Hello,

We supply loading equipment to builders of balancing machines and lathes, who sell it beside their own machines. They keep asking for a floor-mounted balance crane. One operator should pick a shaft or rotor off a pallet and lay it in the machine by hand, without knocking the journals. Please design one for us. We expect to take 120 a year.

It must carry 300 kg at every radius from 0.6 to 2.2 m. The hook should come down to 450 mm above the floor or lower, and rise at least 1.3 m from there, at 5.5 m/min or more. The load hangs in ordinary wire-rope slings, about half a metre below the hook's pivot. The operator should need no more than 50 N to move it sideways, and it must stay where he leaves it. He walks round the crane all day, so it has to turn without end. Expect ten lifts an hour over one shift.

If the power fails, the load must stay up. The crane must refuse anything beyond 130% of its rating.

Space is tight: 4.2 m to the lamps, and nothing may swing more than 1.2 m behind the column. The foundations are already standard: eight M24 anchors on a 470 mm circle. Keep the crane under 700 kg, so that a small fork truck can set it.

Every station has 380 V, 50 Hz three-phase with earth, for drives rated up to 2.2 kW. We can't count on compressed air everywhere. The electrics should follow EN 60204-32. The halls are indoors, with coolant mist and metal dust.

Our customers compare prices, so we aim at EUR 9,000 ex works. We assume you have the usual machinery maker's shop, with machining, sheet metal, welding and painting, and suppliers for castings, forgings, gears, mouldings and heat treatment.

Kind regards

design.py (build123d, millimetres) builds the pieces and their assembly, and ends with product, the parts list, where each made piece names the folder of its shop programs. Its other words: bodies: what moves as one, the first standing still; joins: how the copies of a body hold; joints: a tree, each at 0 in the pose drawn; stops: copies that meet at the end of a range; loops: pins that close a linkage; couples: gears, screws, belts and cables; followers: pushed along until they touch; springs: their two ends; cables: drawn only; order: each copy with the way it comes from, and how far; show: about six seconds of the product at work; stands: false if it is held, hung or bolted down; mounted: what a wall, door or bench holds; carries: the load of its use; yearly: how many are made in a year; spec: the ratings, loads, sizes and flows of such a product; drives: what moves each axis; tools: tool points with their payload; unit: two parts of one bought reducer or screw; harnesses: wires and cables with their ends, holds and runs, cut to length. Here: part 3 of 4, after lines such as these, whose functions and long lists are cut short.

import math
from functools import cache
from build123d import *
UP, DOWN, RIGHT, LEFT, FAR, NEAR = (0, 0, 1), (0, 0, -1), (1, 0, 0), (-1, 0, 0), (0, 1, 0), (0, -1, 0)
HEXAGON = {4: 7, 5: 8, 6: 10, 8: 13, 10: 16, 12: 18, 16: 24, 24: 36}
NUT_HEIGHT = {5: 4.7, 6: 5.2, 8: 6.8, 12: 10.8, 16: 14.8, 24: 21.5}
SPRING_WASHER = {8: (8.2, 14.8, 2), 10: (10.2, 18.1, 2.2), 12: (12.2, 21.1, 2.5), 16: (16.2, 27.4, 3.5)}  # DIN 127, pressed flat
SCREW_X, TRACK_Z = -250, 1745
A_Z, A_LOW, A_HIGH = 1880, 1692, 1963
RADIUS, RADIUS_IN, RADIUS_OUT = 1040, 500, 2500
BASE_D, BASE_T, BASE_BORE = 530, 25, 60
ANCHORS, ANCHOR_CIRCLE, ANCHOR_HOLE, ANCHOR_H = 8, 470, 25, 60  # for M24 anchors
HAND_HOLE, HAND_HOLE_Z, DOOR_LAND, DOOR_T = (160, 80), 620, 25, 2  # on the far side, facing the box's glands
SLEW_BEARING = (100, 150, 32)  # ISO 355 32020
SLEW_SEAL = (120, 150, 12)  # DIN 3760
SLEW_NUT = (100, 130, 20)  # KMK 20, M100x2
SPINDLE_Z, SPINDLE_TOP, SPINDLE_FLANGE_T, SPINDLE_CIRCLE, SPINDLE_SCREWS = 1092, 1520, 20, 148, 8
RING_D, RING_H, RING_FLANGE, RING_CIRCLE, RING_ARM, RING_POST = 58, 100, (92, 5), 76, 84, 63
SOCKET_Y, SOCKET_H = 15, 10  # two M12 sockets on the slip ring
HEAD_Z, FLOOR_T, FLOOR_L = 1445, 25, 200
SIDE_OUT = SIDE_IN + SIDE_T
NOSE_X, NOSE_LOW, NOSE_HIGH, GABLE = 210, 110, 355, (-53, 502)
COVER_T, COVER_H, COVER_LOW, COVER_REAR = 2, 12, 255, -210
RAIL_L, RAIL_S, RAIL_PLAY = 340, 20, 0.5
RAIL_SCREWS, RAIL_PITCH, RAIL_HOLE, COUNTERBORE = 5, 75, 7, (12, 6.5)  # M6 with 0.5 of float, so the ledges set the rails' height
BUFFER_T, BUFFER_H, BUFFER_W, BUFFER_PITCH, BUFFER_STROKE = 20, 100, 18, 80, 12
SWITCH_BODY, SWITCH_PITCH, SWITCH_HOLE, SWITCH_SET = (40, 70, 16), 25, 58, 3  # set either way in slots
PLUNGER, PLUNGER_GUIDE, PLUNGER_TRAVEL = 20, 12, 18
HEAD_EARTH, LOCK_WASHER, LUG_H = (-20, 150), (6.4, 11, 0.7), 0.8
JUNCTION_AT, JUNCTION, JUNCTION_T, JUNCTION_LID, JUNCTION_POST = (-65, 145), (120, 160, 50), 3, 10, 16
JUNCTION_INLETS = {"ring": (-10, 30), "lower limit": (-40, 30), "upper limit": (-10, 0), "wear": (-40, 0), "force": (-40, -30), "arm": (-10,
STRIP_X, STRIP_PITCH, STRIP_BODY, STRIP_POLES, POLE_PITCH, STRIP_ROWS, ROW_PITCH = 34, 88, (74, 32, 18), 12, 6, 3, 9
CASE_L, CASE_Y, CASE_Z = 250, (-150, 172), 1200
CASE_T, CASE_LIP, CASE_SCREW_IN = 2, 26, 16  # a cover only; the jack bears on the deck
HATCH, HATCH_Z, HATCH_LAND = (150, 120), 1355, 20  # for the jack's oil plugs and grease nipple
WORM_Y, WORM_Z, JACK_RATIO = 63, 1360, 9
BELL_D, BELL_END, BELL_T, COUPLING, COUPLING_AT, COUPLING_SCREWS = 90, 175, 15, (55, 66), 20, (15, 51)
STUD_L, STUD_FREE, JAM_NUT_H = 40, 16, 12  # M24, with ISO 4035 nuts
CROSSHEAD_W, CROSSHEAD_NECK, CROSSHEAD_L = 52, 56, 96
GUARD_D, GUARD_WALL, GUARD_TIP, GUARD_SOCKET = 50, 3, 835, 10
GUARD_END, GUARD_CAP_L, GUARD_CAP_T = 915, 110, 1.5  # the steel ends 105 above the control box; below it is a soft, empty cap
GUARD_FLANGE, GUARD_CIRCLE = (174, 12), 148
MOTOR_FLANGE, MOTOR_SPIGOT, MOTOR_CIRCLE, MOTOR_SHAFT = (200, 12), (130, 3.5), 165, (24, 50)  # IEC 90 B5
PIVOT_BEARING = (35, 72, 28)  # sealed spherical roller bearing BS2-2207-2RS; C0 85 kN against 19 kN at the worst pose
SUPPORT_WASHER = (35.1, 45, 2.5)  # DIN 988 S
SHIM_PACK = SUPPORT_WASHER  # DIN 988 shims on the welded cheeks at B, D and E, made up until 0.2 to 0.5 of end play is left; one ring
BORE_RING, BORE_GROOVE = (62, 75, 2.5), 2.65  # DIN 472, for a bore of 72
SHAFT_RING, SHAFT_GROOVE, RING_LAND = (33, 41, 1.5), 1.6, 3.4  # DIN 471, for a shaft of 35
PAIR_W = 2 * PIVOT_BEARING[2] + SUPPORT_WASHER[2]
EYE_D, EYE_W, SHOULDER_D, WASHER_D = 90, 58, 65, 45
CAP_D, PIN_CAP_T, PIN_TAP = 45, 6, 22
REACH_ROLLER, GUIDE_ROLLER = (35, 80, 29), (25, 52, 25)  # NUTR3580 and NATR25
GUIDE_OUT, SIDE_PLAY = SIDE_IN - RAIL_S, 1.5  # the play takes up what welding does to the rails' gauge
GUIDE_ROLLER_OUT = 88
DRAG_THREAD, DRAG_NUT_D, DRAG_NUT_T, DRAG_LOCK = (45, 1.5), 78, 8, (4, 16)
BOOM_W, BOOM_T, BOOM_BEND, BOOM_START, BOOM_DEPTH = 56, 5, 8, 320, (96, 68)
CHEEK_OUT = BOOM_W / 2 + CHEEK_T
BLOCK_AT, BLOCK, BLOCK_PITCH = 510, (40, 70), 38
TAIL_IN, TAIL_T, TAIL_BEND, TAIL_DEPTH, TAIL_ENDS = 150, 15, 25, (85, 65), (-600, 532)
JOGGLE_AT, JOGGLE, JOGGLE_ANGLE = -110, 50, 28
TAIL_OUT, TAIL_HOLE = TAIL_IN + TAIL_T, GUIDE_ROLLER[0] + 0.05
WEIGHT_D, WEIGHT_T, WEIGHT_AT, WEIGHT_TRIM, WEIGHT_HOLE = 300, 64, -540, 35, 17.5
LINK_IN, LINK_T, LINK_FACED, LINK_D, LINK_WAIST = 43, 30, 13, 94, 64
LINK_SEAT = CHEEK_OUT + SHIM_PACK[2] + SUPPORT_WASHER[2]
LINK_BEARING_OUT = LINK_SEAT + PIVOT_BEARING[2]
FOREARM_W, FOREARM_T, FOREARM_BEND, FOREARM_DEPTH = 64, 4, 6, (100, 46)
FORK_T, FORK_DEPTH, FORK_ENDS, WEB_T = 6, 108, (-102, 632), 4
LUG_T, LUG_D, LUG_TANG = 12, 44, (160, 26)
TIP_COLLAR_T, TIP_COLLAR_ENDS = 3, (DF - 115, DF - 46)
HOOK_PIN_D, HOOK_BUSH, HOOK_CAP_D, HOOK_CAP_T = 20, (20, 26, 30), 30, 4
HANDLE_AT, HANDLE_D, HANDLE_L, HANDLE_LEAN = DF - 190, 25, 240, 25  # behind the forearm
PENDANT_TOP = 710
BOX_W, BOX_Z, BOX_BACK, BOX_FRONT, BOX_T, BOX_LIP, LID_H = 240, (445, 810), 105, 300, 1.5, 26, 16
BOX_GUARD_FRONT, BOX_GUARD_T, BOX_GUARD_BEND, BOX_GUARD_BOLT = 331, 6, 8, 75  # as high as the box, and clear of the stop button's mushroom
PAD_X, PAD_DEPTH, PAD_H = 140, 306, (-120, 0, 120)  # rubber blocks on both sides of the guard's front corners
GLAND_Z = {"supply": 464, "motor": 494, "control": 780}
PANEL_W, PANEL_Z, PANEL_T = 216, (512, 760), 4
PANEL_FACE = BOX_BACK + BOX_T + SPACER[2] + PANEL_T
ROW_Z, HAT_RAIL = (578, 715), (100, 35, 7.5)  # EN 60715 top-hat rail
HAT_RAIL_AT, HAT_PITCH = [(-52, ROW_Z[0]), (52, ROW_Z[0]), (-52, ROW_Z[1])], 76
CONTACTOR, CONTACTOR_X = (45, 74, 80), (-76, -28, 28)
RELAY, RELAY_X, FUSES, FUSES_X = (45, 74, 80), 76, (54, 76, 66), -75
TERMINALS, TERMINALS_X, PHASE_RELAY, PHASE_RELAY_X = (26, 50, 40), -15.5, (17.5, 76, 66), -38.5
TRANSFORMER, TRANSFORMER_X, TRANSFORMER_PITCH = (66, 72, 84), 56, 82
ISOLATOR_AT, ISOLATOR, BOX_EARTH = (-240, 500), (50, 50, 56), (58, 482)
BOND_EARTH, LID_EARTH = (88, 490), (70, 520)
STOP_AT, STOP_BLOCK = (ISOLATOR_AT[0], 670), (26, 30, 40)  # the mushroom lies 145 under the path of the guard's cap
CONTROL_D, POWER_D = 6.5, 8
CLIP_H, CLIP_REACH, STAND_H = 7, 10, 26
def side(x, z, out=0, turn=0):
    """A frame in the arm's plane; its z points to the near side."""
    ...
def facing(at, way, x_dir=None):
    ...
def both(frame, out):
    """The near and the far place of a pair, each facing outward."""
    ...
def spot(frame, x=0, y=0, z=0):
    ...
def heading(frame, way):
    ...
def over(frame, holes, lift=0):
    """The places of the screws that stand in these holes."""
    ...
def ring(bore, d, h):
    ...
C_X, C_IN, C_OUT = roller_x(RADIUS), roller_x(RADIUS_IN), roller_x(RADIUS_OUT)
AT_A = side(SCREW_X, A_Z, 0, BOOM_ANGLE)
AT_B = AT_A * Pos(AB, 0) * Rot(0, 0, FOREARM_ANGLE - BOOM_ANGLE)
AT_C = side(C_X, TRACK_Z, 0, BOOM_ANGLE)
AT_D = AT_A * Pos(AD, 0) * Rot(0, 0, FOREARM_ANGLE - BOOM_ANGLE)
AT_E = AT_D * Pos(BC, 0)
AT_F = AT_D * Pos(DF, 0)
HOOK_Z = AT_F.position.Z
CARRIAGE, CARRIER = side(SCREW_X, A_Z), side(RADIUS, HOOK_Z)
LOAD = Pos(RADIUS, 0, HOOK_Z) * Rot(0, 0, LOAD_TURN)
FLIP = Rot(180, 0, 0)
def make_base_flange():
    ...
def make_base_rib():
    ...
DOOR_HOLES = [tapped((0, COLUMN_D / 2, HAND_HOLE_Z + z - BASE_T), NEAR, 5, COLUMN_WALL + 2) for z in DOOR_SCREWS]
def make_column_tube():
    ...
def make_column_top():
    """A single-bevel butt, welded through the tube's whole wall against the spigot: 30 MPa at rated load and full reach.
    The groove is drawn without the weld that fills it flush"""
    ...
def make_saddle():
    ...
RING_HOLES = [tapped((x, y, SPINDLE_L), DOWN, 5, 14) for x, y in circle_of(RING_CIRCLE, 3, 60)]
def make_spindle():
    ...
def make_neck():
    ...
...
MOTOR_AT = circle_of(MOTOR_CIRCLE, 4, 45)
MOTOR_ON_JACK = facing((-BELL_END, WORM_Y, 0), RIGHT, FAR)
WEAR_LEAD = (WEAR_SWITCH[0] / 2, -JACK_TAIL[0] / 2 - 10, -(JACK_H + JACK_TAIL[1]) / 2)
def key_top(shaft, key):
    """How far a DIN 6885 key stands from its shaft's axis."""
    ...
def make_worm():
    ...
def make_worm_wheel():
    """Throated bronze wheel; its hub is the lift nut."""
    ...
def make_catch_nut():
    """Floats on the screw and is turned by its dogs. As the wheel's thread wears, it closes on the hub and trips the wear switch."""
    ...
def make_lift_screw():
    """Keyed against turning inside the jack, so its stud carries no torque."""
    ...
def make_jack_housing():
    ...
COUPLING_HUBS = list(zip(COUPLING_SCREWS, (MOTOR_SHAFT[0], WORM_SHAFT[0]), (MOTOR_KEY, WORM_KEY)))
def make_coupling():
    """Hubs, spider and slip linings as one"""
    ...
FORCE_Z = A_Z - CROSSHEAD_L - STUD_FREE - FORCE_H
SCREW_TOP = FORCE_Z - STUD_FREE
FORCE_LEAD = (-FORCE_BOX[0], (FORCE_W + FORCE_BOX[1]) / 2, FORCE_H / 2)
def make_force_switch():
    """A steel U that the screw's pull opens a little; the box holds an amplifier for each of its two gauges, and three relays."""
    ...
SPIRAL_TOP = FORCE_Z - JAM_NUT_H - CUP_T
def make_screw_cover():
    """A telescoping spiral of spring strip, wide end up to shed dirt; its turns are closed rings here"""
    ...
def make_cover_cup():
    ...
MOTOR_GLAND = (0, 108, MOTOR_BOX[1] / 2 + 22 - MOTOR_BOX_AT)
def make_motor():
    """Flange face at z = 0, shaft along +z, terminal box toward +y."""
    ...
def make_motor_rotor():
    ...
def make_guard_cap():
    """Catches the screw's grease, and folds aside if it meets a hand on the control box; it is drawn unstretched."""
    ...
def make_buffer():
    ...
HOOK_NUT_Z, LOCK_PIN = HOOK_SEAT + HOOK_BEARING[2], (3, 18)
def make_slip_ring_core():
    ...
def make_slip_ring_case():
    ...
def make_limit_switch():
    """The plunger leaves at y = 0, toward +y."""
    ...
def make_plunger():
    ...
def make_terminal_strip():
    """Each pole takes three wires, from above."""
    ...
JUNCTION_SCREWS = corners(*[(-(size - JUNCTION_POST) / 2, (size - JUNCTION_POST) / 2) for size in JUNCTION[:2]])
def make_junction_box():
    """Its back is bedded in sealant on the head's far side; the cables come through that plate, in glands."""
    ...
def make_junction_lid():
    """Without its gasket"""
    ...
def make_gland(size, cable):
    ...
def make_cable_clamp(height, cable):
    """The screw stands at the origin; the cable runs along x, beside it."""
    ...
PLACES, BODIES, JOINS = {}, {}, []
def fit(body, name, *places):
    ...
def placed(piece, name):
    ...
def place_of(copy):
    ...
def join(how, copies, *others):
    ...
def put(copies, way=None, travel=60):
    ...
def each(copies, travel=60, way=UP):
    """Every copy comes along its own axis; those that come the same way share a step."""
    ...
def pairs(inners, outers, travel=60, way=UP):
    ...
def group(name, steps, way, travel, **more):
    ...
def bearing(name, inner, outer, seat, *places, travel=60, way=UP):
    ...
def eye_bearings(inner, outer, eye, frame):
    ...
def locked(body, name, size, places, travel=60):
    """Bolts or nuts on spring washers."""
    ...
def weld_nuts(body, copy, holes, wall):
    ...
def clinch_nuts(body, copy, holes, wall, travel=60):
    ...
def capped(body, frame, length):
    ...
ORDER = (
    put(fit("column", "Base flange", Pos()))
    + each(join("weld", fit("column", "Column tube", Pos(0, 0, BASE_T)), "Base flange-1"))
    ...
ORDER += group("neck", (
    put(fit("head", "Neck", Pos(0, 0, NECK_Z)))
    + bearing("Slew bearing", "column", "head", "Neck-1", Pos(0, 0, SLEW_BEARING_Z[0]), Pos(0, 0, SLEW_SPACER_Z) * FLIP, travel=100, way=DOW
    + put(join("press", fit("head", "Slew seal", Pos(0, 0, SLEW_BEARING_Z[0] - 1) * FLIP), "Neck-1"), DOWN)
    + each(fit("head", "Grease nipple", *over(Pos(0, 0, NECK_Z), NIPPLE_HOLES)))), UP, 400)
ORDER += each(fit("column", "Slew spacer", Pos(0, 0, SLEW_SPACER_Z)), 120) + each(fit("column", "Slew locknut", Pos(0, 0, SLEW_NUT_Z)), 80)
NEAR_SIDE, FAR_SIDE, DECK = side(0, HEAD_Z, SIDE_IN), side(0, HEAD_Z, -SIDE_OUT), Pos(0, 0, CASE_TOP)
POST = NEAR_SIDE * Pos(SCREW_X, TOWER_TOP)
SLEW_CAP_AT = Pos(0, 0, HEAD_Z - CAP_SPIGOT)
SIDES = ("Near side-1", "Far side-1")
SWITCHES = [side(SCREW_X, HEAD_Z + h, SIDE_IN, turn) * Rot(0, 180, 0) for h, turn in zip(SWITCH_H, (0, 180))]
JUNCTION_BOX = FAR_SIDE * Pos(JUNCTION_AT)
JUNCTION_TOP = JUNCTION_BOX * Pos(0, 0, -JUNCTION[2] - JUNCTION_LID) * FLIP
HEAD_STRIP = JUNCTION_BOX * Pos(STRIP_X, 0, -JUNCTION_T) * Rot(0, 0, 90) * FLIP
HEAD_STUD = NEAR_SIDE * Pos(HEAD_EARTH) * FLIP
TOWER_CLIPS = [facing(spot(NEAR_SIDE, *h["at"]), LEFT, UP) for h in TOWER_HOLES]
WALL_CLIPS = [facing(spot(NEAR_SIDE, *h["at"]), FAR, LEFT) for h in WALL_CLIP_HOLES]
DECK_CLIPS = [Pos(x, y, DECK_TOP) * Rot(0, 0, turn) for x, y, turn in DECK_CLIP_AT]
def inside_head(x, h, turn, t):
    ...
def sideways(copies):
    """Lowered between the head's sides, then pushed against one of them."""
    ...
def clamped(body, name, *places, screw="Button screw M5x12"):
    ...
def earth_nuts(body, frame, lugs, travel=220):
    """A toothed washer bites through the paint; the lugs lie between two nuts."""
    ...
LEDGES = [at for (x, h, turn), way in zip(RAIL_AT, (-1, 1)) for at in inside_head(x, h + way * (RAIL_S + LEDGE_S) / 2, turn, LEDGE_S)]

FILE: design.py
ORDER += group("head", (
    put(fit("head", "Head floor", Pos(0, 0, HEAD_Z)))
    + [step for name, at, ledges, way in (("Near side", NEAR_SIDE, LEDGES[::2], NEAR), ("Far side", FAR_SIDE, LEDGES[1::2], FAR))
       for step in group(name.lower(), (
           put(join("weld", fit("head", name, at), "Head floor-1")) + each(join("weld", fit("head", "Ledge", *ledges), name + "-1"), way=DOWN)), way, 60)]
    + put(join("weld", fit("head", "Deck", DECK), *SIDES), DOWN)
    + put(join("weld", fit("head", "Front plate", facing((NOSE_X, 0, HEAD_Z + NOSE_LOW), LEFT, UP)), *SIDES), RIGHT, 130)
    + put(join("weld", fit("head", "Post", POST), "Near side-1"), UP)
    + [{"put": fit("head", "Slew cap", SLEW_CAP_AT), "path": [[0, 0, 70], [-500, 0, 0]]}]
    + clamped("head", "Cable stand", *DECK_CLIPS[:4]) + clamped("head", "Motor cable clip", *DECK_CLIPS[4:])
    + sideways(fit("head", "Rail", *[at for rail in RAIL_AT for at in inside_head(*rail, RAIL_S)]))
    + sideways(fit("head", "Buffer", *[at for x in BUFFER_X for at in inside_head(x, TRACK_H, 0, BUFFER_W)]))
    + each(fit("head", "Rail screw", *over(NEAR_SIDE, NEAR_HOLES[0], -COUNTERBORE[1]), *over(FAR_SIDE, FAR_HOLES[0], -COUNTERBORE[1])))
    + each(fit("head", "Countersunk screw M6x30", *over(NEAR_SIDE, NEAR_HOLES[1]), *over(FAR_SIDE, FAR_HOLES[1])))
    + [step for body, at in zip(("lower plunger", "upper plunger"), SWITCHES)
       for step in put(fit("head", "Limit switch", at) + fit(body, "Plunger", at * facing((0, -PLUNGER_GUIDE, SWITCH_BODY[2] / 2), FAR)), FAR)]
    + [step for name, lift in (("Washer M4", SWITCH_BODY[2]), ("Cap screw M4x25", SWITCH_BODY[2] + 0.8))
       for step in each(fit("head", name, *over(NEAR_SIDE, SWITCH_HOLES, lift), *over(POST, POST_HOLES, lift)))]
    + put(fit("head", "Junction box", JUNCTION_BOX), FAR) + each(fit("head", "Button screw M4x10", *over(FAR_SIDE, JUNCTION_HOLES, JUNCTION_T)))
    + each(fit("head", "Terminal strip", HEAD_STRIP)) + each(fit("head", "Button screw M4x16", *over(FAR_SIDE, STRIP_HOLES, JUNCTION_T + 4)), 70)
    + each(fit("head", "Junction gland", *over(FAR_SIDE, JUNCTION_GLAND_HOLES)))
    + each(fit("head", "Head earth stud", *over(NEAR_SIDE, HEAD_EARTH_HOLES))) + earth_nuts("head", HEAD_STUD, 1, 40)
    + clamped("head", "Cable clip", *TOWER_CLIPS, *WALL_CLIPS)), UP, 100)
ORDER += (
    each(fit("head", "Cap screw M10x50", *over(SLEW_CAP_AT, SLEW_CAP_HOLES)), 700)
    + put(fit("column", "Slip ring core", Pos(0, 0, SPINDLE_TOP)) + fit("head", "Slip ring case", Pos(0, 0, SPINDLE_TOP)), UP, 700)
    + each(fit("column", "Cap screw M5x16", *over(Pos(0, 0, SPINDLE_Z), RING_HOLES, RING_FLANGE[1])), 700)
    + each(fit("head", "Cap screw M6x70", *over(SLEW_CAP_AT, RING_ARM_HOLES, RING_POST)), 700))


def on_screw(z):
    return Pos(SCREW_X, 0, z)


JACK, CASE = on_screw(WORM_Z), on_screw(CASE_Z)
MOTOR_FACE = JACK * MOTOR_ON_JACK
SET_SCREW = (6, 10)
ORDER += group("jack", (
    put(fit("head", "Jack housing", JACK) + fit("worm", "Worm", MOTOR_FACE * Pos(0, 0, BELL_END)) + fit("nut", "Worm wheel", JACK)
        + fit("nut", "Catch nut", JACK * Pos(0, 0, NUT_END)) + fit("carriage", "Lift screw", on_screw(SCREW_TOP)))
    + put(fit("worm", "Coupling", MOTOR_FACE * Pos(0, 0, COUPLING_AT)), LEFT, 100)
    + put(fit("head", "Motor", MOTOR_FACE) + fit("worm", "Motor rotor", MOTOR_FACE), LEFT, 80)
    + [{"put": fit("head", name, MOTOR_FACE * Pos(x, y, -MOTOR_FLANGE[1] - lift) * FLIP), "path": [[-30.5, 0, 0], [0, 2 * x, 2 * y]]}
       for name, lift in (("Spring washer M10", 0), ("Bolt M10x30", SPRING_WASHER[10][2])) for x, y in MOTOR_AT]
    + each(fit("worm", "Set screw M6x10", *[MOTOR_FACE * facing((key_top(shaft, key) + SET_SCREW[1], 0, COUPLING_AT + z), RIGHT)
                                            for z, shaft, key in COUPLING_HUBS]))
    + each(fit("head", "Screw cover", on_screw(JACK_TOP)), 330) + each(fit("carriage", "Cover cup", on_screw(SPIRAL_TOP)))
    + each(fit("carriage", "Thin nut M24", on_screw(FORCE_Z - JAM_NUT_H)))
    + each(fit("head", "Jack pillar", *[on_screw(JACK_TOP) * Pos(at) for at in JACK_SCREWS]))), DOWN, 300)
ORDER += (
    each(fit("head", "Cap screw M12x90", *over(DECK, DECK_HOLES)), 700)  # tightened with the carriage down, which lines the jack up with the rails
    + each(fit("head", "Control gland", *over(DECK, DECK_GLAND_HOLES))))

CASE_ENDS = {name: facing((SCREW_X + way * CASE_L / 2, CASE_MID, CASE_Z), (-way, 0, 0), (0, -way, 0)) for name, way in (("Case rear", -1), ("Case front", 1))}
GUARD_SEAT = CASE * Pos(0, 0, -GUARD_FLANGE[1])
ORDER += (
    group("case", (
        put(fit("head", "Case body", CASE)) + clinch_nuts("head", "Case body-1", HATCH_HOLES, CASE_T)
        + each(join("weld", fit("head", "Nut M8", *[CASE * Pos(x, y, CASE_T) for x, y in GUARD_AT]), "Case body-1"))
        + [step for name, end in CASE_ENDS.items() for step in group(name.lower(), (
            put(join("weld", fit("head", name, end), "Case body-1")) + clinch_nuts("head", name + "-1", CASE_LIP_HOLES, CASE_T)), heading(end, DOWN), 60)]
        + each(fit("head", "Hatch", facing((SCREW_X, CASE_Y[1], HATCH_Z), FAR, RIGHT)))
        + each(fit("head", "Button screw M5x10", *over(CASE, HATCH_HOLES, CASE_T)))), DOWN, 400)
    + each(fit("head", "Button screw M5x25", *over(DECK, DECK_CASE_HOLES)))
    + group("guard", (
        put(fit("head", "Guard tube", on_screw(GUARD_END)))
        + put(join("weld", fit("head", "Guard flange", GUARD_SEAT), "Guard tube-1"), UP, 80)
        + put(join("press", fit("head", "Guard cap", on_screw(GUARD_TIP)), "Guard tube-1"), DOWN)), DOWN, 200)
    + each(fit("head", "Bolt M8x25", *[GUARD_SEAT * Pos(at) * FLIP for at in GUARD_AT]), 400))

CROSSHEAD_BEARING = CARRIAGE * Pos(0, 0, -PIVOT_BEARING[2] / 2)
ORDER += group("carriage", (
    put(fit("carriage", "Force switch", on_screw(FORCE_Z)))
    + each(fit("carriage", "Thin nut M24", on_screw(A_Z - CROSSHEAD_L - JAM_NUT_H)))
    + put(fit("carriage", "Crosshead", CARRIAGE), UP)
    + pairs(fit("boom", "Pivot bearing inner", CROSSHEAD_BEARING), fit("carriage", "Pivot bearing outer", CROSSHEAD_BEARING))
    + each(fit("boom", "Bearing spacer", *both(CARRIAGE, PIVOT_BEARING[2] / 2)))), UP, 600)

BACKINGS = [AT_A * Rot(flip, 0, 0) * Pos(BOOM_START, BOOM_DEPTH[0] / 2 - BOOM_T) * Rot(0, 0, -BOOM_SLOPE) * Rot(90, 0, 0) for flip in (0, 180)]
BOOM_HALVES = ("Near boom half-1", "Far boom half-1")
CHEEKS = [AT_A * Pos(0, 0, out) for out in (BOOM_W / 2, -CHEEK_OUT)]
BOOM_CLIPS = ([at * facing(h["at"], FAR, RIGHT) for at, h in zip(CHEEKS, CHEEK_HOLES)]
              + [AT_A * Pos(x, 0, -BOOM_W / 2) * Rot(0, 180, 0) for x in BOOM_STANDS])
ORDER += group("boom", (
    put(fit("boom", "Far boom half", AT_A * Pos(0, 0, -BOOM_W / 2)))
    + weld_nuts("boom", "Far boom half-1", BOOM_HOLES, BOOM_T)
    + put(join("weld", fit("boom", "Backing bar", *BACKINGS), "Far boom half-1"), NEAR)
    + put(join("weld", fit("boom", "Near boom half", AT_A * Pos(0, 0, BOOM_W / 2) * FLIP), "Far boom half-1", "Backing bar-1", "Backing bar-2"), NEAR)
    + put(join("weld", fit("boom", "Pivot eye", AT_D * Pos(0, 0, -EYE_W / 2)), *BOOM_HALVES), heading(AT_A, RIGHT))
    + put([join("weld", [cheek], on)[0] for cheek, on in zip(fit("boom", "Boom cheek", *CHEEKS), BOOM_HALVES)], heading(AT_A, FAR), 120)
    + each([join("weld", [block], f"Boom cheek-{k + 1}")[0] for k, block in enumerate(fit("boom", "Tail block", *both(AT_A * Pos(BLOCK_AT, 0), CHEEK_OUT)))])
    + eye_bearings("forearm", "boom", "Pivot eye-1", AT_D)
    + clamped("boom", "Cable stand", *BOOM_CLIPS[:2]) + clamped("boom", "Cable stand", *BOOM_CLIPS[2:], screw="Button screw M5x16")
    + each(fit("boom", "Pin B", AT_B * Pos(0, 0, -PIN_B_L / 2)), 250)
    + each(fit("boom", "Shim pack", *both(AT_B, CHEEK_OUT)), 150)
    + each(fit("boom", "Support washer", *both(AT_B, CHEEK_OUT + SHIM_PACK[2])), 150)
    + [step for k, at in enumerate(both(AT_B, LINK_IN), 1) for step in group(f"link {k}", (
        put(fit("links", "Short link", at))
        + bearing("Pivot bearing", "boom", "links", f"Short link-{k}", at * Pos(0, 0, LINK_SEAT - LINK_IN))), heading(at, UP), 150)]
    + each(join("snap", fit("boom", "Shaft ring", *both(AT_B, LINK_BEARING_OUT)), "Pin B-1"))), UP, 600)
ORDER += (
    [{"put": fit("boom", "Guide sleeve", *both(AT_A, CHEEK_OUT)), "path": [[0, 0, 145], [-200, 0, 0]]}]
    + each(fit("boom", "Shaft A", AT_A * Pos(0, 0, -SHAFT_A_L / 2)), 350)
    + pairs(fit("boom", "Guide roller inner", *both(AT_A, GUIDE_ROLLER_OUT)),
            [fit(body, "Guide roller outer", at)[0] for body, at in zip(("near guide roller", "far guide roller"), both(AT_A, GUIDE_ROLLER_OUT))], 100))

DRAG_HUBS, DRAG_NUT_AT = both(side(C_X, TRACK_Z, 0, 20), LINK_IN + LINK_FACED), Pos(0, 0, SPRING_SEAT - DRAG_NUT_T)
BAR_EYES = [at * Pos(0, 0, -EYE_W / 2) for at in (AT_C, AT_E)]
ORDER += group("lower bar", (
    put(fit("lower bar", "Lower bar", AT_C))
    + each(join("weld", fit("lower bar", "Pivot eye", *BAR_EYES), "Lower bar-1"))
    + eye_bearings("links", "lower bar", "Pivot eye-2", AT_C)
    + eye_bearings("forearm", "lower bar", "Pivot eye-3", AT_E)), heading(AT_C, RIGHT), 500)
ORDER += (
    put(fit("links", "Bearing spacer", *both(AT_C, PAIR_W / 2)), heading(AT_C, RIGHT), 400)
    + [step for k, at in enumerate(DRAG_HUBS, 1) for step in (  # each pack goes in slack, with its nut run back
        {"group": f"guide disc {k}", "steps": (
            put(fit("links", "Disc hub", at)) + each(fit("links", "Drag nut", at * DRAG_NUT_AT), way=DOWN)
            + each(fit("links", "Wave spring", at * Pos(0, 0, SPRING_SEAT))) + each(fit("links", "Guide disc", at * Pos(0, 0, HUB_L - DISC_L))))},
        {"put": [f"@guide disc {k}"], "path": [heading(AT_B, (25, 0, 0)), [160, 0, 0], [0, 0, 250]]})]
    + each(fit("links", "Shaft C", AT_C * Pos(0, 0, -SHAFT_C_L / 2)), 300)
    + pairs(fit("links", "Reach roller inner", *both(AT_C, GUIDE_OUT)),
            [fit(body, "Reach roller outer", at)[0] for body, at in zip(("near reach roller", "far reach roller"), both(AT_C, GUIDE_OUT))], 100)
    + each(fit("links", "Pin cap", *both(AT_C, SHAFT_C_OUT)), 30)
    + each(fit("links", "Bolt M10x20", *both(AT_C, SHAFT_C_OUT + PIN_CAP_T)), 30)  # thread locker and no washers, so the heads clear the covers
    + each(fit("links", "Drag lock screw", *[at * DRAG_NUT_AT * facing((DRAG_THREAD[0] / 2 + DRAG_LOCK[1], 0, DRAG_NUT_T / 2), RIGHT) for at in DRAG_HUBS]), 400))

FAR_FORK, FAR_FOREARM = AT_D * Pos(0, 0, -ELBOW_PIN_L / 2), AT_D * Pos(0, 0, -FOREARM_W / 2)

FOREARM_CLIPS = [frame * Pos(h["at"]) * FLIP for frame, holes in ((FAR_FORK, FORK_HOLES), (FAR_FOREARM, FOREARM_HOLES)) for h in holes]
NEAR_LUG, FAR_LUG = both(AT_F, HOOK_PIN_L / 2 - LUG_T)
HANDLE = FAR_FOREARM * Pos(HANDLE_AT, 0) * Rot(180 - HANDLE_LEAN, 0, 0)
ORDER += group("forearm", (
    put(fit("forearm", "Far forearm half", FAR_FOREARM))
    + weld_nuts("forearm", "Far forearm half-1", FOREARM_HOLES, FOREARM_T)
    + put(join("weld", fit("forearm", "Tip lug", FAR_LUG), "Far forearm half-1"), NEAR)
    + group("near forearm half", (
        put(join("weld", fit("forearm", "Near forearm half", AT_D * Pos(0, 0, FOREARM_W / 2) * FLIP), "Far forearm half-1"))
        + put(join("weld", fit("forearm", "Tip lug", NEAR_LUG), "Near forearm half-1"), FAR)), NEAR, 60)
    + each([join("weld", fit("forearm", "Tip collar", at), on)[0] for at, on in
            zip(both(AT_D, -FOREARM_W / 2 - TIP_COLLAR_T), ("Far forearm half-1", "Near forearm half-1"))], way=DOWN)
    + put(join("weld", fit("forearm", "Near fork cheek", AT_D * Pos(0, 0, FOREARM_W / 2)), "Near forearm half-1"), NEAR)
    + put(join("weld", fit("forearm", "Far fork cheek", FAR_FORK), "Far forearm half-1"), FAR)
    + each(join("weld", fit("forearm", "Fork web", AT_D * facing((0, FORK_DEPTH / 2 - WEB_T, 0), FAR, RIGHT)), "Near fork cheek-1", "Far fork cheek-1"))
    + each(join("weld", fit("forearm", "Steering handle", HANDLE), "Far forearm half-1"))
    + clamped("forearm", "Cable stand", FOREARM_CLIPS[0]) + clamped("forearm", "Cable stand", *FOREARM_CLIPS[1:], screw="Button screw M5x16")
    + clamped("forearm", "Cable clip", HANDLE * Pos(0, 0, HANDLE_L))), heading(AT_D, FAR), 200)
ORDER += (
    put(fit("forearm", "Shim pack", *both(AT_D, PAIR_W / 2), *both(AT_E, PAIR_W / 2)), heading(AT_D, NEAR), 120)
    + each(fit("forearm", "Elbow pin", *[at * Pos(0, 0, -ELBOW_PIN_L / 2) for at in (AT_D, AT_E)]), 100)
    + capped("forearm", AT_D, ELBOW_PIN_L) + capped("forearm", AT_E, ELBOW_PIN_L))

HOOK_BEARING_AT = Pos(RADIUS, 0, HOOK_Z + HOOK_SEAT)
ORDER += group("hook", (
    put(fit("hook carrier", "Hook carrier", CARRIER))
    + each(join("press", fit("hook carrier", "Hook bush", CARRIER * Pos(0, 0, -HOOK_BUSH[2] / 2)), "Hook carrier-1"))
    + put(fit("hook carrier", "Thrust bearing seat", HOOK_BEARING_AT) + fit("hook", "Thrust bearing race", HOOK_BEARING_AT * Pos(0, 0, 6)), NEAR)
    + put(fit("hook", "Hook nut", LOAD * Pos(0, 0, HOOK_NUT_Z)), NEAR)
    + put(fit("hook", "Hook", LOAD), DOWN)
    + each(join("press", fit("hook", "Spring pin 3x18", LOAD * side(0, HOOK_NUT_Z + NUT_HEIGHT[12] / 2, -LOCK_PIN[1] / 2)), "Hook-1", "Hook nut-1"))), DOWN, 80)
ORDER += (
    each(fit("forearm", "Hook pin", AT_F * Pos(0, 0, -HOOK_PIN_L / 2)), 80)
    + each(fit("forearm", "Hook pin cap", *both(AT_F, HOOK_PIN_L / 2)), 80)
    + locked("forearm", "Bolt M8x16", 8, both(AT_F, HOOK_PIN_L / 2 + HOOK_CAP_T), 80))

COVERS = [side(0, HEAD_Z, SIDE_OUT + COVER_H) * Rot(0, 180, 0), side(0, HEAD_Z, -SIDE_OUT - COVER_H)]
COVER_FIXINGS = over(NEAR_SIDE, NEAR_HOLES[2]) + over(FAR_SIDE, FAR_HOLES[2])
TAILS = both(AT_A, TAIL_IN)
WEIGHTS = both(AT_A * Pos(WEIGHT_AT, 0), TAIL_IN + JOGGLE + TAIL_T)
ORDER += (
    each(fit("head", "Spacer", *COVER_FIXINGS))
    + each(fit("head", "Near cover", COVERS[0]) + fit("head", "Far cover", COVERS[1]), way=DOWN)
    + each(fit("head", "Button screw M6x20", *[at * Pos(0, 0, COVER_H) for at in COVER_FIXINGS]))
    + each(fit("boom", "Tail bush", *both(AT_A, TAIL_IN - TAIL_BUSH_L)), 120)
    + each(fit("boom", "Tail bar", *TAILS))
    + locked("boom", "Bolt M12x35", 12, [at for tail in TAILS for at in over(tail, TAIL_HOLES)])
    + capped("boom", AT_A, 2 * TAIL_OUT)
    + each(fit("boom", "Washer M16", *[at * Pos(0, 0, -TAIL_T) * FLIP for at in WEIGHTS]))
    + each(fit("boom", "Bolt M16x180", *[at * Pos(0, 0, -TAIL_T - 3) * FLIP for at in WEIGHTS]), 180)
    + each(fit("boom", "Inner counterweight", *WEIGHTS), 150)
    + each(fit("boom", "Outer counterweight", *[at * Pos(0, 0, WEIGHT_T) for at in WEIGHTS]), 100)
    + each(fit("boom", "Washer M16", *[at * Pos(0, 0, 2 * WEIGHT_T) for at in WEIGHTS]))
    + locked("boom", "Nut M16", 16, [at * Pos(0, 0, 2 * WEIGHT_T + 3) for at in WEIGHTS]))

CORD_AT = spot(HANDLE, *HANDLE_HOLES[0]["at"])
PENDANT_AT = Pos(*CORD_AT[:2], PENDANT_TOP)
ORDER += (each(fit("pendant", "Pendant", PENDANT_AT), 100, FAR)
          + each(fit("head", "Junction lid", JUNCTION_TOP)) + each(fit("head", "Button screw M4x16", *[JUNCTION_TOP * Pos(at) for at in JUNCTION_SCREWS])))

BOX, LID = side(0, BOX_MID, BOX_BACK), side(0, BOX_MID, BOX_FRONT + BOX_T)
BOX_ENDS = [Pos(0, -BOX_BACK, BOX_Z[0]) * Rot(0, 0, 180), Pos(0, -BOX_BACK, BOX_Z[1]) * FLIP]
MOUNTING_PLATE = side(0, BOX_MID, PANEL_FACE - PANEL_T)
RAIL_FACE = PANEL_FACE + HAT_RAIL[2]
CONTACTORS, RELAY_AT = [side(x, ROW_Z[0], RAIL_FACE) for x in CONTACTOR_X], side(RELAY_X, ROW_Z[0], RAIL_FACE)
FUSES_AT, PHASE_RELAY_AT, TERMINALS_AT = [side(x, ROW_Z[1], RAIL_FACE) for x in (FUSES_X, PHASE_RELAY_X, TERMINALS_X)]
TRANSFORMER_AT = side(TRANSFORMER_X, ROW_Z[1], PANEL_FACE)
ISOLATOR_PLACE, STOP_PLACE = [facing((-BOX_W / 2, *at), LEFT, NEAR) for at in (ISOLATOR_AT, STOP_AT)]
BOX_STUD, BOND_STUD = [side(*at, BOX_BACK + BOX_T) for at in (BOX_EARTH, BOND_EARTH)]
LID_STUD = side(*LID_EARTH, BOX_FRONT) * FLIP
BOX_GUARD = side(0, BOX_MID)
PADS = ([BOX_GUARD * Pos(way * PAD_X, h, BOX_GUARD_FRONT) for way in (-1, 1) for h in PAD_H]
        + [BOX_GUARD * Pos(way * BOX_GUARD_OUT, h, PAD_DEPTH) * Rot(0, way * 90, 0) for way in (-1, 1) for h in PAD_H])
ORDER += (
    group("control box", (
        put(fit("column", "Box body", BOX))
        + [step for k, end in enumerate(BOX_ENDS, 1) for step in group(f"box end {k}", (
            put(join("weld", fit("column", "Box end", end), "Box body-1")) + clinch_nuts("column", f"Box end-{k}", CLINCH_HOLES, BOX_T, 200)),
            heading(end, DOWN), 60)]
        + each(fit("column", "Box earth stud", *[at * Pos(0, 0, -BOX_T) * FLIP for at in (BOX_STUD, BOND_STUD)]))
        + earth_nuts("column", BOX_STUD, 2) + earth_nuts("column", BOND_STUD, 2)), NEAR, 200)
    + each(fit("column", "Spacer", *[BOX * Pos(x, y, BOX_T) for x, y in BOX_FIXINGS]), 60)
    + group("switchgear", (
        put(fit("column", "Mounting plate", MOUNTING_PLATE))
        + each(fit("column", "Top-hat rail", *[side(x, z, PANEL_FACE) for x, z in HAT_RAIL_AT]))
        + each(fit("column", "Button screw M4x10", *over(MOUNTING_PLATE, HAT_HOLES, 1)))
        + [step for name, at, rail in [("Current relay", RELAY_AT, 2), *zip(["Contactor"] * 3, CONTACTORS[::-1], (2, 1, 1)),
                                       ("Terminal block", TERMINALS_AT, 3), ("Phase relay", PHASE_RELAY_AT, 3), ("Fuse holder", FUSES_AT, 3)]
           for step in put(join("snap", fit("column", name, at), f"Top-hat rail-{rail}"), NEAR, 100)]
        + each(fit("column", "Transformer", TRANSFORMER_AT), 100)
        + each(fit("column", "Button screw M4x10", *over(MOUNTING_PLATE, TRANSFORMER_HOLES, 2)), 100)), NEAR, 220)
    + each(fit("column", "Cap screw M6x25", *[MOUNTING_PLATE * Pos(x, y, PANEL_T) for x, y in BOX_FIXINGS]), 220)
    + each(fit("column", "Stop button", STOP_PLACE) + fit("column", "Isolator handle", ISOLATOR_PLACE))
    + [{"put": fit("column", "Stop contact", STOP_PLACE), "path": [[20, 0, 0], [0, 0, -30], [0, -120, 0]]}]
    + [{"put": fit("column", "Isolator", ISOLATOR_PLACE), "path": [[20, 0, 0], [0, -120, 0]]}]
    + group("lid", (
        put(fit("column", "Box lid", LID * FLIP))
        + each(join("weld", fit("column", "Lid earth stud", LID_STUD), "Box lid-1")) + earth_nuts("column", LID_STUD, 1)), NEAR, 60)
    + each(fit("column", "Button screw M5x10", *[LID * Pos(x, y) for x, y in LID_SCREWS]))
    + put(fit("column", "Column door", Pos(0, 0, HAND_HOLE_Z)), FAR)
    + each(fit("column", "Button screw M5x10", *over(Pos(0, 0, BASE_T), DOOR_HOLES, DOOR_T)))
    + group("box guard", (
        put(fit("column", "Box guard", BOX_GUARD))
        + each(fit("column", "Buffer", *PADS))
        + each(fit("column", "Button screw M6x20", *over(BOX_GUARD, PAD_HOLES)))), NEAR, 400)
    + locked("column", "Bolt M10x20", 10, over(BOX_GUARD, BOX_GUARD_HOLES))
    + [{"put": join("rests", fit("hook", "Sling", LOAD), "Hook-1"), "in_place": "threaded"}])


# Wiring
# 380 V 3~, 5.2 A, fused 8 A: isolator, fuses, main contactor, reversing pair, current relay, slip ring, motor.
#   The brake's rectifier lies across the motor's terminals, so the brake falls in whenever the motor is off.
# 24 V AC, 2 A, fused in the transformer: phase relay, the box's stop button, slip ring, the final contacts of both limit switches,
#   the pendant's stop button. Behind them all, RUN holds the main contactor and feeds UP and DOWN. UP passes its working limit,
#   the force switch's two overload relays in series and the jack's wear switch; DOWN its working limit and the force switch's slack relay;
#   each then the other contactor's NC contact. The force switch's relays open when it loses its supply.
#   The coils return through the current relay's NC contact; 0 V is earthed. The head's cables meet in the junction box.
# The mains lead and the slip ring's two leads are fed into the box's glands through the column's hand hole.

MOTOR_AMPS, COIL_AMPS = 5.2, 0.6
PHASES = ("brown", "black", "grey")
CONTROL_COLOURS = {"24V": "brown", "24V 2": "pink", "24V 3": "brown", "0V": "grey", "RUN": "white", "UP": "blue", "UP 2": "violet", "UP 3": "pink",
                   "RAISE": "blue", "DOWN": "black", "DOWN 2": "white", "LOWER": "black"}
RING_NETS, ARM_NETS, WEAR_NETS = ("RUN", "24V", "RAISE", "LOWER", "0V"), ("UP", "DOWN", "RUN", "24V 3"), ("UP 3", "RAISE")
LOWER_LIMIT_NETS, UPPER_LIMIT_NETS = ("UP", "UP 2", "24V", "24V 2"), ("DOWN", "DOWN 2", "24V 2", "24V 3")
FORCE_NETS = ("UP 2", "UP 3", "DOWN 2", "LOWER", "24V", "0V")
STRIP_NETS = ("DOWN", "24V 3", "UP", "24V 2", "RUN", "DOWN 2", "UP 2", "24V", "0V", "LOWER", "UP 3", "RAISE")  # from the lowest pole up
SUPPLY_NETS, MOTOR_NETS = ("L1", "L2", "L3", "PE"), ("U", "V", "W", "PE")


def terminals(copy, at, out, pitch, row=RIGHT):
    """A row of screw terminals, in the unit's own coordinates."""
    frame = place_of(copy)
    return {"on": copy, "by": "ferrule", "at": spot(frame, *at), "out": heading(frame, out), "row": heading(frame, row), "pitch": pitch}


def poles(copy, size, way, pitch, x=0, behind=20):
    """Terminals in the upper (1) or lower (-1) face of a unit on a top-hat rail."""
    return terminals(copy, (x, way * size[1] / 2, size[2] - behind), (0, way, 0), pitch)


def main_poles(k, way):
    return poles(f"Contactor-{k}", CONTACTOR, way, CONTACTOR[0] / 4, -CONTACTOR[0] / 8)


def block_poles(way, first, count):
    pitch = TERMINALS[0] / len(RING_NETS)
    return poles("Terminal block-1", TERMINALS, way, pitch, pitch * (first - 1 + (count - len(RING_NETS)) / 2))


def lead(copy, at, out):
    return {"on": copy, "by": "lead", "at": spot(place_of(copy), *at), "out": heading(place_of(copy), out)}


def stripped(at, along, body="column"):
    return {"by": "strip", "at": at, "along": along, "body": body}


def gland(copy):
    return {"by": copy, "at": spot(place_of(copy), 0, 0, 8), "along": heading(place_of(copy), UP)}


def clips(name, height, numbers):
    places = {f"{name}-{k}": PLACES[name][k - 1] for k in numbers}
    return {copy: {"by": copy, "at": spot(at, 0, CLIP_REACH + 1, height), "along": heading(at, RIGHT)} for copy, at in places.items()}


def earth_ring(out, stud="Box earth stud-1", frame=BOX_STUD):
    return {"on": stud, "by": "ring M6", "at": spot(frame, 0, 0, LOCK_WASHER[2] + NUT_HEIGHT[6]), "out": out, "row": heading(frame, UP)}


def ring_socket(kind, y, way):
    return {"on": "Slip ring case-1", "by": kind, "at": [0, y, SPINDLE_TOP + RING_H + SOCKET_H], "out": UP, "exit": way}


def power_cable(start, end, nets):
    cores = [[net, str(k), str(k), colour, MOTOR_AMPS * (net != "PE")] for k, (net, colour) in enumerate(zip(nets, (*PHASES, "green-yellow")), 1)]
    return {"kind": "4x1.5 cable 600 V", "d": POWER_D, "from": start, "to": end, "cores": cores}


def core_size(nets):
    return 0.75 if len(nets) < 5 else 0.5


def control_cable(start, end, nets):
    cores = [[net, str(k), str(k), CONTROL_COLOURS[net], COIL_AMPS] for k, net in enumerate(nets, 1)]
    return {"kind": f"{len(nets)}x{core_size(nets)} robot cable 600 V", "d": CONTROL_D, "from": start, "to": end, "cores": cores}


def three_phase(nets, start, end, pins=(1, 2, 3)):
    return [[net, f"{start}.{k + 1}", f"{end}.{pins[k]}", f"1.5 mm2 {PHASES[k]} 600 V", MOTOR_AMPS] for k, net in enumerate(nets[:3])]


def control_wire(net, start, end, size=0.75):
    """Insulated for the mains, beside which it runs."""
    return [net, start, end, f"{size} mm2 {CONTROL_COLOURS.get(net, 'red')} 600 V", COIL_AMPS]


def control_cores(nets, start, end):
    return [control_wire(net, f"{start}.{k}", f"{end}.{k}", core_size(nets)) for k, net in enumerate(nets, 1)]


def dressed(*via):
    return {"via": list(via), "dressed": True}


def to_junction(name, after, inlet, nets, row, tails, source, via, holds=None):
    """A cable from a unit to its gland in the junction box; its cores go to one row of the strip."""
    copy = f"Junction gland-{list(JUNCTION_INLETS).index(inlet) + 1}"
    pins = [spot(HEAD_STRIP, POLE_PITCH * (STRIP_NETS.index(net) - (STRIP_POLES - 1) / 2), row * ROW_PITCH, STRIP_BODY[2]) for net in nets]
    entries = {"on": "Terminal strip-1", "by": "ferrule", "at": [sum(v) / len(pins) for v in zip(*pins)], "out": FAR,
               "pins": {str(k): at for k, at in enumerate(pins, 1)}}
    return {"name": name, "after": after,
            "ends": {"unit": source, "strip": stripped(spot(place_of(copy), 0, 0, 8 - IN_BOX), FAR, "head"), "terminals": entries},
            "holds": {**(holds or {}), "gland": gland(copy)},
            "runs": [["unit", *via, "gland", IN_BOX, "strip"], ["strip", tails, "terminals"]],
            "cables": [control_cable("unit", "strip", nets)], "wires": control_cores(nets, "strip", "terminals")}


def lines(stage):
    return [f"{stage}L{k}" for k in (1, 2, 3)]


EARTH_CORE = ["PE", "strip.4", "earth.1", "1.5 mm2 green-yellow 600 V"]
SWITCH_LEAD = (-SWITCH_BODY[0] / 2, -47, CLIP_H)
JACKET_END, IN_BOX = -BOX_BACK - 30, 32
MAIN, RAISE, LOWER = 3, 2, 1  # the contactors, from the left

HARNESSES = [
    {"name": "Supply", "after": "Isolator-1",
     "ends": {"mains": {"by": "open", "at": [0, BASE_D / 2, BASE_T + POWER_D], "out": NEAR}, "strip": stripped([0, JACKET_END, GLAND_Z["supply"]], NEAR),
              "isolator": terminals("Isolator-1", (0, -ISOLATOR[1] / 2, -42), NEAR, 12), "earth": earth_ring((-1, 0, -0.5))},
     "holds": {"inlet": gland("Power gland-3"), "gland": gland("Power gland-1")},
     "runs": [["mains", 180, "inlet", 520, "gland", IN_BOX, "strip"], dressed("strip", 150, [-20, -205, 460], [-70, -240, 456], "isolator"),
              ["strip", 175, [55, -185, 460], "earth"]],
     "cables": [power_cable("mains", "strip", SUPPLY_NETS)],
     "wires": [*three_phase(SUPPLY_NETS, "strip", "isolator"), EARTH_CORE]},
    {"name": "Isolator to fuses", "after": "Isolator-1",
     "ends": {"isolator": terminals("Isolator-1", (0, ISOLATOR[1] / 2, -42), FAR, 12), "fuses": poles("Fuse holder-1", FUSES, 1, 18)},
     "runs": [dressed("isolator", 348, [-78, -240, 570], [-110, -215, 620], [-110, -205, 790], [-74, -171, 790], "fuses")],
     "wires": three_phase(lines(1), "isolator", "fuses")},
    {"name": "Fuses to main contactor", "after": "Isolator-1",
     "ends": {"fuses": poles("Fuse holder-1", FUSES, -1, 18), "main": main_poles(MAIN, 1), "primary": poles("Transformer-1", TRANSFORMER, -1, 12),
              "phases": poles("Phase relay-1", PHASE_RELAY, -1, 5.5, 0, 8)},
     "runs": [["fuses", 57, "main"], ["main", 75, "phases"], dressed("fuses", 156, [-60, -173, 655], [TRANSFORMER_X, -183, 655], "primary")],
     "wires": three_phase(lines(2), "fuses", "main") + three_phase(lines(2), "main", "phases") + three_phase(lines(2)[:2], "fuses", "primary")},
    {"name": "Reversing feed", "after": "Isolator-1",
     "ends": {"main": main_poles(MAIN, -1), "raise": main_poles(RAISE, -1), "lower": main_poles(LOWER, -1)},
     "runs": [["main", 65, "raise"], ["raise", 75, "lower"]],
     "wires": three_phase(lines(3), "main", "raise") + three_phase(lines(3), "raise", "lower")},
    {"name": "Reversing outlet", "after": "Isolator-1",
     "ends": {"raise": main_poles(RAISE, 1), "lower": main_poles(LOWER, 1), "relay": poles("Current relay-1", RELAY, 1, 15)},
     "runs": [["raise", 75, "lower"], ["lower", 70, "relay"]],
     "wires": three_phase(lines(4), "lower", "raise", (3, 2, 1)) + three_phase(lines(4), "lower", "relay")},
    {"name": "Overload trip", "after": "Isolator-1",
     "ends": {"secondary": poles("Transformer-1", TRANSFORMER, 1, 24), "trip in": poles("Current relay-1", RELAY, 1, 8, 11, 55),
              "earth": earth_ring((0.3, 0, -1), "Box earth stud-2", BOND_STUD)},
     "runs": [dressed("secondary", 232, [TRANSFORMER_X, -183, 775], [108, -162, 775], [108, -152, 650], "trip in"),
              dressed("trip in", 242, [87, -152, 632], [108, -144, 632], [108, -144, 460], [95, -120, 460], "earth")],
     "wires": [control_wire("24V FEED", "secondary.1", "trip in.1"), control_wire("0V", "secondary.2", "trip in.2"), ["0V>PE", "trip in.2", *EARTH_CORE[2:]]]},
    {"name": "Lid earth", "after": "Isolator-1",
     "ends": {"lid": earth_ring(LEFT, "Lid earth stud-1", LID_STUD), "earth": earth_ring((-0.5, 0, -1), "Box earth stud-2", BOND_STUD)},
     "runs": [["earth", 380, [85, -200, 462], [0, -260, 480], "lid"]], "wires": [["PE", "lid.1", *EARTH_CORE[2:]]]},
    {"name": "Coil return", "after": "Isolator-1",
     "ends": {"trip out": poles("Current relay-1", RELAY, -1, 15, 0, 55),
              **{f"A2 {k}": poles(f"Contactor-{k}", CONTACTOR, -1, 11, 0, 55) for k in (MAIN, RAISE, LOWER)}},
     "runs": [["trip out", 65, "A2 1"], ["A2 1", 75, "A2 2"], ["A2 2", 65, "A2 3"]],
     "wires": [control_wire("RETURN", "trip out.1", "A2 1.1"),
               control_wire("RETURN", "A2 1.1", "A2 2.1"), control_wire("RETURN", "A2 2.1", "A2 3.1")]},
    {"name": "Coil feed", "after": "Isolator-1",
     "ends": {"block": block_poles(-1, 1, 4), "secondary": poles("Transformer-1", TRANSFORMER, 1, 12, -12), "phase": poles("Phase relay-1", PHASE_RELAY, 1, 11),
              "main": poles(f"Contactor-{MAIN}", CONTACTOR, 1, 11, 0, 55), "stop": terminals("Stop contact-1", (0, 0, -BOX_T - STOP_BLOCK[2]), DOWN, 16, FAR),
              **{f"NC {k}": poles(f"Contactor-{k}", CONTACTOR, 1, 11, 17, 38) for k in (RAISE, LOWER)}},
     "runs": [["block", 95, "main"], ["block", 75, f"NC {RAISE}"], ["block", 105, f"NC {LOWER}"],
              dressed("block", 158, [-18, -148, 668], [-18, -240, 668], "stop"),
              dressed("stop", 198, [-50, -240, 672], [-40, -225, 780], [PHASE_RELAY_X, -174, 780], "phase"),
              dressed("phase", 132, [PHASE_RELAY_X, -176, 785], [44, -184, 785], "secondary")],
     "wires": [control_wire("24V FEED", "secondary.1", "phase.2"), control_wire("PHASES OK", "phase.1", "stop.2"), control_wire("24V", "block.2", "stop.1"),
               control_wire("RUN", "block.1", "main.1"),
               control_wire("RAISE", "block.3", f"NC {LOWER}.1"), control_wire("LOWER", "block.4", f"NC {RAISE}.1")]},
    {"name": "Head return", "after": "Isolator-1",
     "ends": {"block": block_poles(-1, 5, 1), "secondary": poles("Transformer-1", TRANSFORMER, 1, 12, 12)},
     "runs": [dressed("block", 251, [-5, -148, 672], [10, -215, 672], [10, -215, 770], [68, -200, 770], "secondary")],
     "wires": [control_wire("0V", "block.1", "secondary.1")]},
    *[{"name": f"{net.title()} interlock", "after": "Isolator-1",
       "ends": {"contact": poles(f"Contactor-{other}", CONTACTOR, -1, 11, 17, 38), "coil": poles(f"Contactor-{k}", CONTACTOR, -1, 11, -14, 46)},
       "runs": [["contact", length, "coil"]], "wires": [control_wire(net + " COIL", "contact.1", "coil.1")]}
      for net, k, other, length in (("RAISE", RAISE, LOWER, 115), ("LOWER", LOWER, RAISE, 42))],
    {"name": "Column power", "after": "Isolator-1",
     "ends": {"ring": lead("Slip ring core-1", (0, 7, 0), DOWN), "strip": stripped([0, JACKET_END, GLAND_Z["motor"]], NEAR),
              "relay": poles("Current relay-1", RELAY, -1, 15), "earth": earth_ring((-1, 0, 0.5))},
     "holds": {"gland": gland("Power gland-2")},
     "runs": [["ring", 1130, [0, 7, SPINDLE_Z - 50], "gland", IN_BOX, "strip"], ["strip", 120, "relay"], ["strip", 90, "earth"]],
     "cables": [power_cable("ring", "strip", MOTOR_NETS)],
     "wires": [*three_phase(MOTOR_NETS, "strip", "relay"), EARTH_CORE]},
    {"name": "Column control", "after": "Isolator-1",
     "ends": {"ring": lead("Slip ring core-1", (0, -7, 0), DOWN), "strip": stripped([0, JACKET_END, GLAND_Z["control"]], NEAR),
              "block": block_poles(1, 1, len(RING_NETS))},
     "holds": {"gland": gland("Control gland-1")},
     "runs": [["ring", 810, [0, -7, SPINDLE_Z - 50], "gland", IN_BOX, "strip"], ["strip", 50, "block"]],
     "cables": [control_cable("ring", "strip", RING_NETS)], "wires": control_cores(RING_NETS, "strip", "block")},
    {"name": "Motor", "after": "@carriage",
     "ends": {"ring": ring_socket("M12 power 4", SOCKET_Y, FAR), "motor": lead("Motor-1", MOTOR_GLAND, UP)},
     "holds": clips("Motor cable clip", STAND_H, (1, 2)),
     "runs": [["ring", 285, [0, 85, 1600], [-50, 70, 1525], "Motor cable clip-2", 235, "Motor cable clip-1", 135, "motor"]],
     "cables": [power_cable("ring", "motor", MOTOR_NETS)]},
    {"name": "Head earth", "after": "@carriage",
     "ends": {"ring": lead("Slip ring case-1", (0, -RING_D / 2, 25), NEAR), "earth": earth_ring(DOWN, "Head earth stud-1", HEAD_STUD)},
     "runs": [["ring", 100, "earth"]], "wires": [["PE", "ring.1", *EARTH_CORE[2:]]]},
    to_junction("Head control", "@carriage", "ring", RING_NETS, -1, 58, ring_socket("M12 5", -SOCKET_Y, LEFT), [155]),
    # The carriage goes down as the hook goes up, so the lower switch ends UP
    to_junction("Lower limit", "@carriage", "lower limit", LOWER_LIMIT_NETS, 0, 110, lead("Limit switch-1", SWITCH_LEAD, LEFT),
                [45, "Cable clip-4", 245], clips("Cable clip", CLIP_H, [4])),
    to_junction("Upper limit", "@carriage", "upper limit", UPPER_LIMIT_NETS, -1, 61, lead("Limit switch-2", SWITCH_LEAD, LEFT),
                [67, "Cable clip-3", 156, "Cable clip-2", 186, "Cable clip-1", 200, [-280, -98, 1575], "Cable clip-5", 260], clips("Cable clip", CLIP_H, (1, 2, 3, 5))),
    to_junction("Force switch", "@carriage", "force", FORCE_NETS, 1, 125, lead("Force switch-1", FORCE_LEAD, LEFT),
                [470, [-480, -10, 1630], "Cable stand-3", 209, "Cable stand-4", 200], clips("Cable stand", STAND_H, (3, 4))),
    to_junction("Wear switch", "Control gland-2", "wear", WEAR_NETS, 0, 110, lead("Jack housing-1", WEAR_LEAD, RIGHT),
                [280, [-162, -35, 1320], "deck", 185], {"deck": gland("Control gland-2")}),
    to_junction("Arm", "Pendant-1", "arm", ARM_NETS, 1, 75, lead("Pendant-1", (-12, 0, 0), UP),
                [520, "Cable clip-6", 340, "Cable stand-14", 321, "Cable stand-13", 321, "Cable stand-12", 321, "Cable stand-11", 512, "Cable stand-10",
                 550, spot(AT_D, -10, 0, -64), "Cable stand-9", 451, "Cable stand-8", 461, "Cable stand-7", 321, "Cable stand-6", 390, "Cable stand-5",
                 665, spot(CARRIAGE, -220, -180, 70), "Cable stand-1", 187, "Cable stand-2", 245],
                {**clips("Cable stand", STAND_H, (1, 2, *range(5, 15))), **clips("Cable clip", CLIP_H, [6])}),
]


if __name__ == "__main__":
    assembly = Compound(children=[
        *placed(make_base_flange(), "Base flange"),  # Base flange
        *placed(make_column_tube(), "Column tube"),  # Column tube
        *placed(make_base_rib(), "Base rib"),  # Base rib
        *placed(make_column_top(), "Column top"),  # Column top
        *placed(make_saddle(), "Saddle"),  # Saddle
        *placed(make_dowel(24, ANCHOR_H), "Anchor"),  # Anchor
        *placed(ring(25, 44, 4), "Washer M24"),  # Washer M24
        *placed(make_nut(24), "Nut M24"),  # Nut M24
        *placed(make_bolt(8, 12), "Bolt M8x12"),  # Bolt M8x12
        *placed(make_gland(16, POWER_D), "Power gland"),  # Power gland
        *placed(make_gland(16, CONTROL_D), "Control gland"),  # Control gland
        *placed(make_spindle(), "Spindle"),  # Spindle
        *placed(make_cap_screw(12, 40), "Cap screw M12x40"),  # Cap screw M12x40
        *placed(make_neck(), "Neck"),  # Neck
        *placed(bearing_rings(*SLEW_BEARING, lean=4)[0], "Slew bearing inner"),  # Slew bearing inner
        *placed(bearing_rings(*SLEW_BEARING, lean=4)[1], "Slew bearing outer"),  # Slew bearing outer
        *placed(make_lip_seal(*SLEW_SEAL), "Slew seal"),  # Slew seal
        *placed(make_nipple(), "Grease nipple"),  # Grease nipple
        *placed(make_slew_spacer(), "Slew spacer"),  # Slew spacer
        *placed(make_locknut(*SLEW_NUT), "Slew locknut"),  # Slew locknut
        *placed(make_head_floor(), "Head floor"),  # Head floor
        *placed(make_near_side(), "Near side"),  # Near side
        *placed(make_far_side(), "Far side"),  # Far side
        *placed(make_deck(), "Deck"),  # Deck
        *placed(make_ledge(), "Ledge"),  # Ledge
        *placed(make_front_plate(), "Front plate"),  # Front plate
        *placed(make_post(), "Post"),  # Post
        *placed(make_slew_cap(), "Slew cap"),  # Slew cap
        *placed(make_rail(), "Rail"),  # Rail
        *placed(make_buffer(), "Buffer"),  # Buffer
        *placed(make_cap_screw(6, 25), "Rail screw"),  # Rail screw
        *placed(make_sunk_screw(6, 30), "Countersunk screw M6x30"),  # Countersunk screw M6x30
        *placed(make_limit_switch(), "Limit switch"),  # Limit switch
        *placed(make_plunger(), "Plunger"),  # Plunger
        *placed(make_cap_screw(4, 25), "Cap screw M4x25"),  # Cap screw M4x25
        *placed(ring(4.3, 9, 0.8), "Washer M4"),  # Washer M4
        *placed(make_junction_box(), "Junction box"),  # Junction box
        *placed(make_junction_lid(), "Junction lid"),  # Junction lid
        *placed(make_gland(16, CONTROL_D), "Junction gland"),  # Junction gland
        *placed(make_terminal_strip(), "Terminal strip"),  # Terminal strip
        *placed(make_button_screw(4, 16), "Button screw M4x16"),  # Button screw M4x16
        *placed(make_button_screw(4, 10), "Button screw M4x10"),  # Button screw M4x10
        *placed(make_sunk_screw(6, 30), "Head earth stud"),  # Head earth stud
        *placed(ring(*LOCK_WASHER), "Earth lock washer"),  # Earth lock washer
        *placed(make_nut(6), "Nut M6"),  # Nut M6
        *placed(make_cable_clamp(CLIP_H, CONTROL_D), "Cable clip"),  # Cable clip
        *placed(make_button_screw(5, 12), "Button screw M5x12"),  # Button screw M5x12
        *placed(make_cable_clamp(STAND_H, CONTROL_D), "Cable stand"),  # Cable stand
        *placed(make_cable_clamp(STAND_H, POWER_D), "Motor cable clip"),  # Motor cable clip
        *placed(make_cap_screw(10, 50), "Cap screw M10x50"),  # Cap screw M10x50

        *placed(make_slip_ring_core(), "Slip ring core"),  # Slip ring core
        *placed(make_slip_ring_case(), "Slip ring case"),  # Slip ring case
        *placed(make_cap_screw(5, 16), "Cap screw M5x16"),  # Cap screw M5x16
        *placed(make_cap_screw(6, 70), "Cap screw M6x70"),  # Cap screw M6x70
        *placed(make_jack_housing(), "Jack housing"),  # Jack housing
        *placed(make_worm(), "Worm"),  # Worm
        *placed(make_worm_wheel(), "Worm wheel"),  # Worm wheel
        *placed(make_catch_nut(), "Catch nut"),  # Catch nut
        *placed(make_lift_screw(), "Lift screw"),  # Lift screw
        *placed(make_coupling(), "Coupling"),  # Coupling
        *placed(make_motor(), "Motor"),  # Motor
        *placed(make_motor_rotor(), "Motor rotor"),  # Motor rotor
        *placed(make_split_ring(*SPRING_WASHER[10]), "Spring washer M10"),  # Spring washer M10
        *placed(make_bolt(10, 30), "Bolt M10x30"),  # Bolt M10x30
        *placed(make_set_screw(*SET_SCREW), "Set screw M6x10"),  # Set screw M6x10
        *placed(make_screw_cover(), "Screw cover"),  # Screw cover
        *placed(make_cover_cup(), "Cover cup"),  # Cover cup
        *placed(make_jack_pillar(), "Jack pillar"),  # Jack pillar
        *placed(make_cap_screw(12, 90), "Cap screw M12x90"),  # Cap screw M12x90
        *placed(make_case_body(), "Case body"),  # Case body
        *placed(make_nut(8), "Nut M8"),  # Nut M8
        *placed(make_case_rear(), "Case rear"),  # Case rear
        *placed(make_case_front(), "Case front"),  # Case front
        *placed(make_hatch(), "Hatch"),  # Hatch
        *placed(make_button_screw(5, 25), "Button screw M5x25"),  # Button screw M5x25
        *placed(make_guard_tube(), "Guard tube"),  # Guard tube
        *placed(make_guard_flange(), "Guard flange"),  # Guard flange
        *placed(make_guard_cap(), "Guard cap"),  # Guard cap
        *placed(make_bolt(8, 25), "Bolt M8x25"),  # Bolt M8x25
        *placed(hex_head(HEXAGON[24], JAM_NUT_H, 24), "Thin nut M24"),  # Thin nut M24
        *placed(make_force_switch(), "Force switch"),  # Force switch
        *placed(make_crosshead(), "Crosshead"),  # Crosshead
        *placed(bearing_rings(*PIVOT_BEARING)[0], "Pivot bearing inner"),  # Pivot bearing inner
        *placed(bearing_rings(*PIVOT_BEARING)[1], "Pivot bearing outer"),  # Pivot bearing outer
        *placed(make_far_boom_half(), "Far boom half"),  # Far boom half
        *placed(make_nut(5), "Nut M5"),  # Nut M5
        *placed(make_backing_bar(), "Backing bar"),  # Backing bar
        *placed(make_near_boom_half(), "Near boom half"),  # Near boom half
        *placed(make_pivot_eye(), "Pivot eye"),  # Pivot eye
        *placed(make_boom_cheek(), "Boom cheek"),  # Boom cheek
        *placed(make_tail_block(), "Tail block"),  # Tail block
        *placed(make_bearing_spacer(), "Bearing spacer"),  # Bearing spacer
        *placed(make_button_screw(5, 16), "Button screw M5x16"),  # Button screw M5x16
        *placed(make_pin_b(), "Pin B"),  # Pin B
        *placed(ring(*SUPPORT_WASHER), "Support washer"),  # Support washer
        *placed(ring(*SHIM_PACK), "Shim pack"),  # Shim pack
        *placed(make_split_ring(*BORE_RING), "Bore ring"),  # Bore ring
        *placed(make_split_ring(*SHAFT_RING), "Shaft ring"),  # Shaft ring
        *placed(make_short_link(), "Short link"),  # Short link
        *placed(make_pin_cap(), "Pin cap"),  # Pin cap
        *placed(make_bolt(10, 20), "Bolt M10x20"),  # Bolt M10x20
        *placed(make_guide_sleeve(), "Guide sleeve"),  # Guide sleeve
        *placed(make_shaft_a(), "Shaft A"),  # Shaft A
        *placed(bearing_rings(*GUIDE_ROLLER, inset=0.5)[0], "Guide roller inner"),  # Guide roller inner
        *placed(bearing_rings(*GUIDE_ROLLER, inset=0.5)[1], "Guide roller outer"),  # Guide roller outer
        *placed(make_lower_bar(), "Lower bar"),  # Lower bar
        *placed(make_guide_disc(), "Guide disc"),  # Guide disc
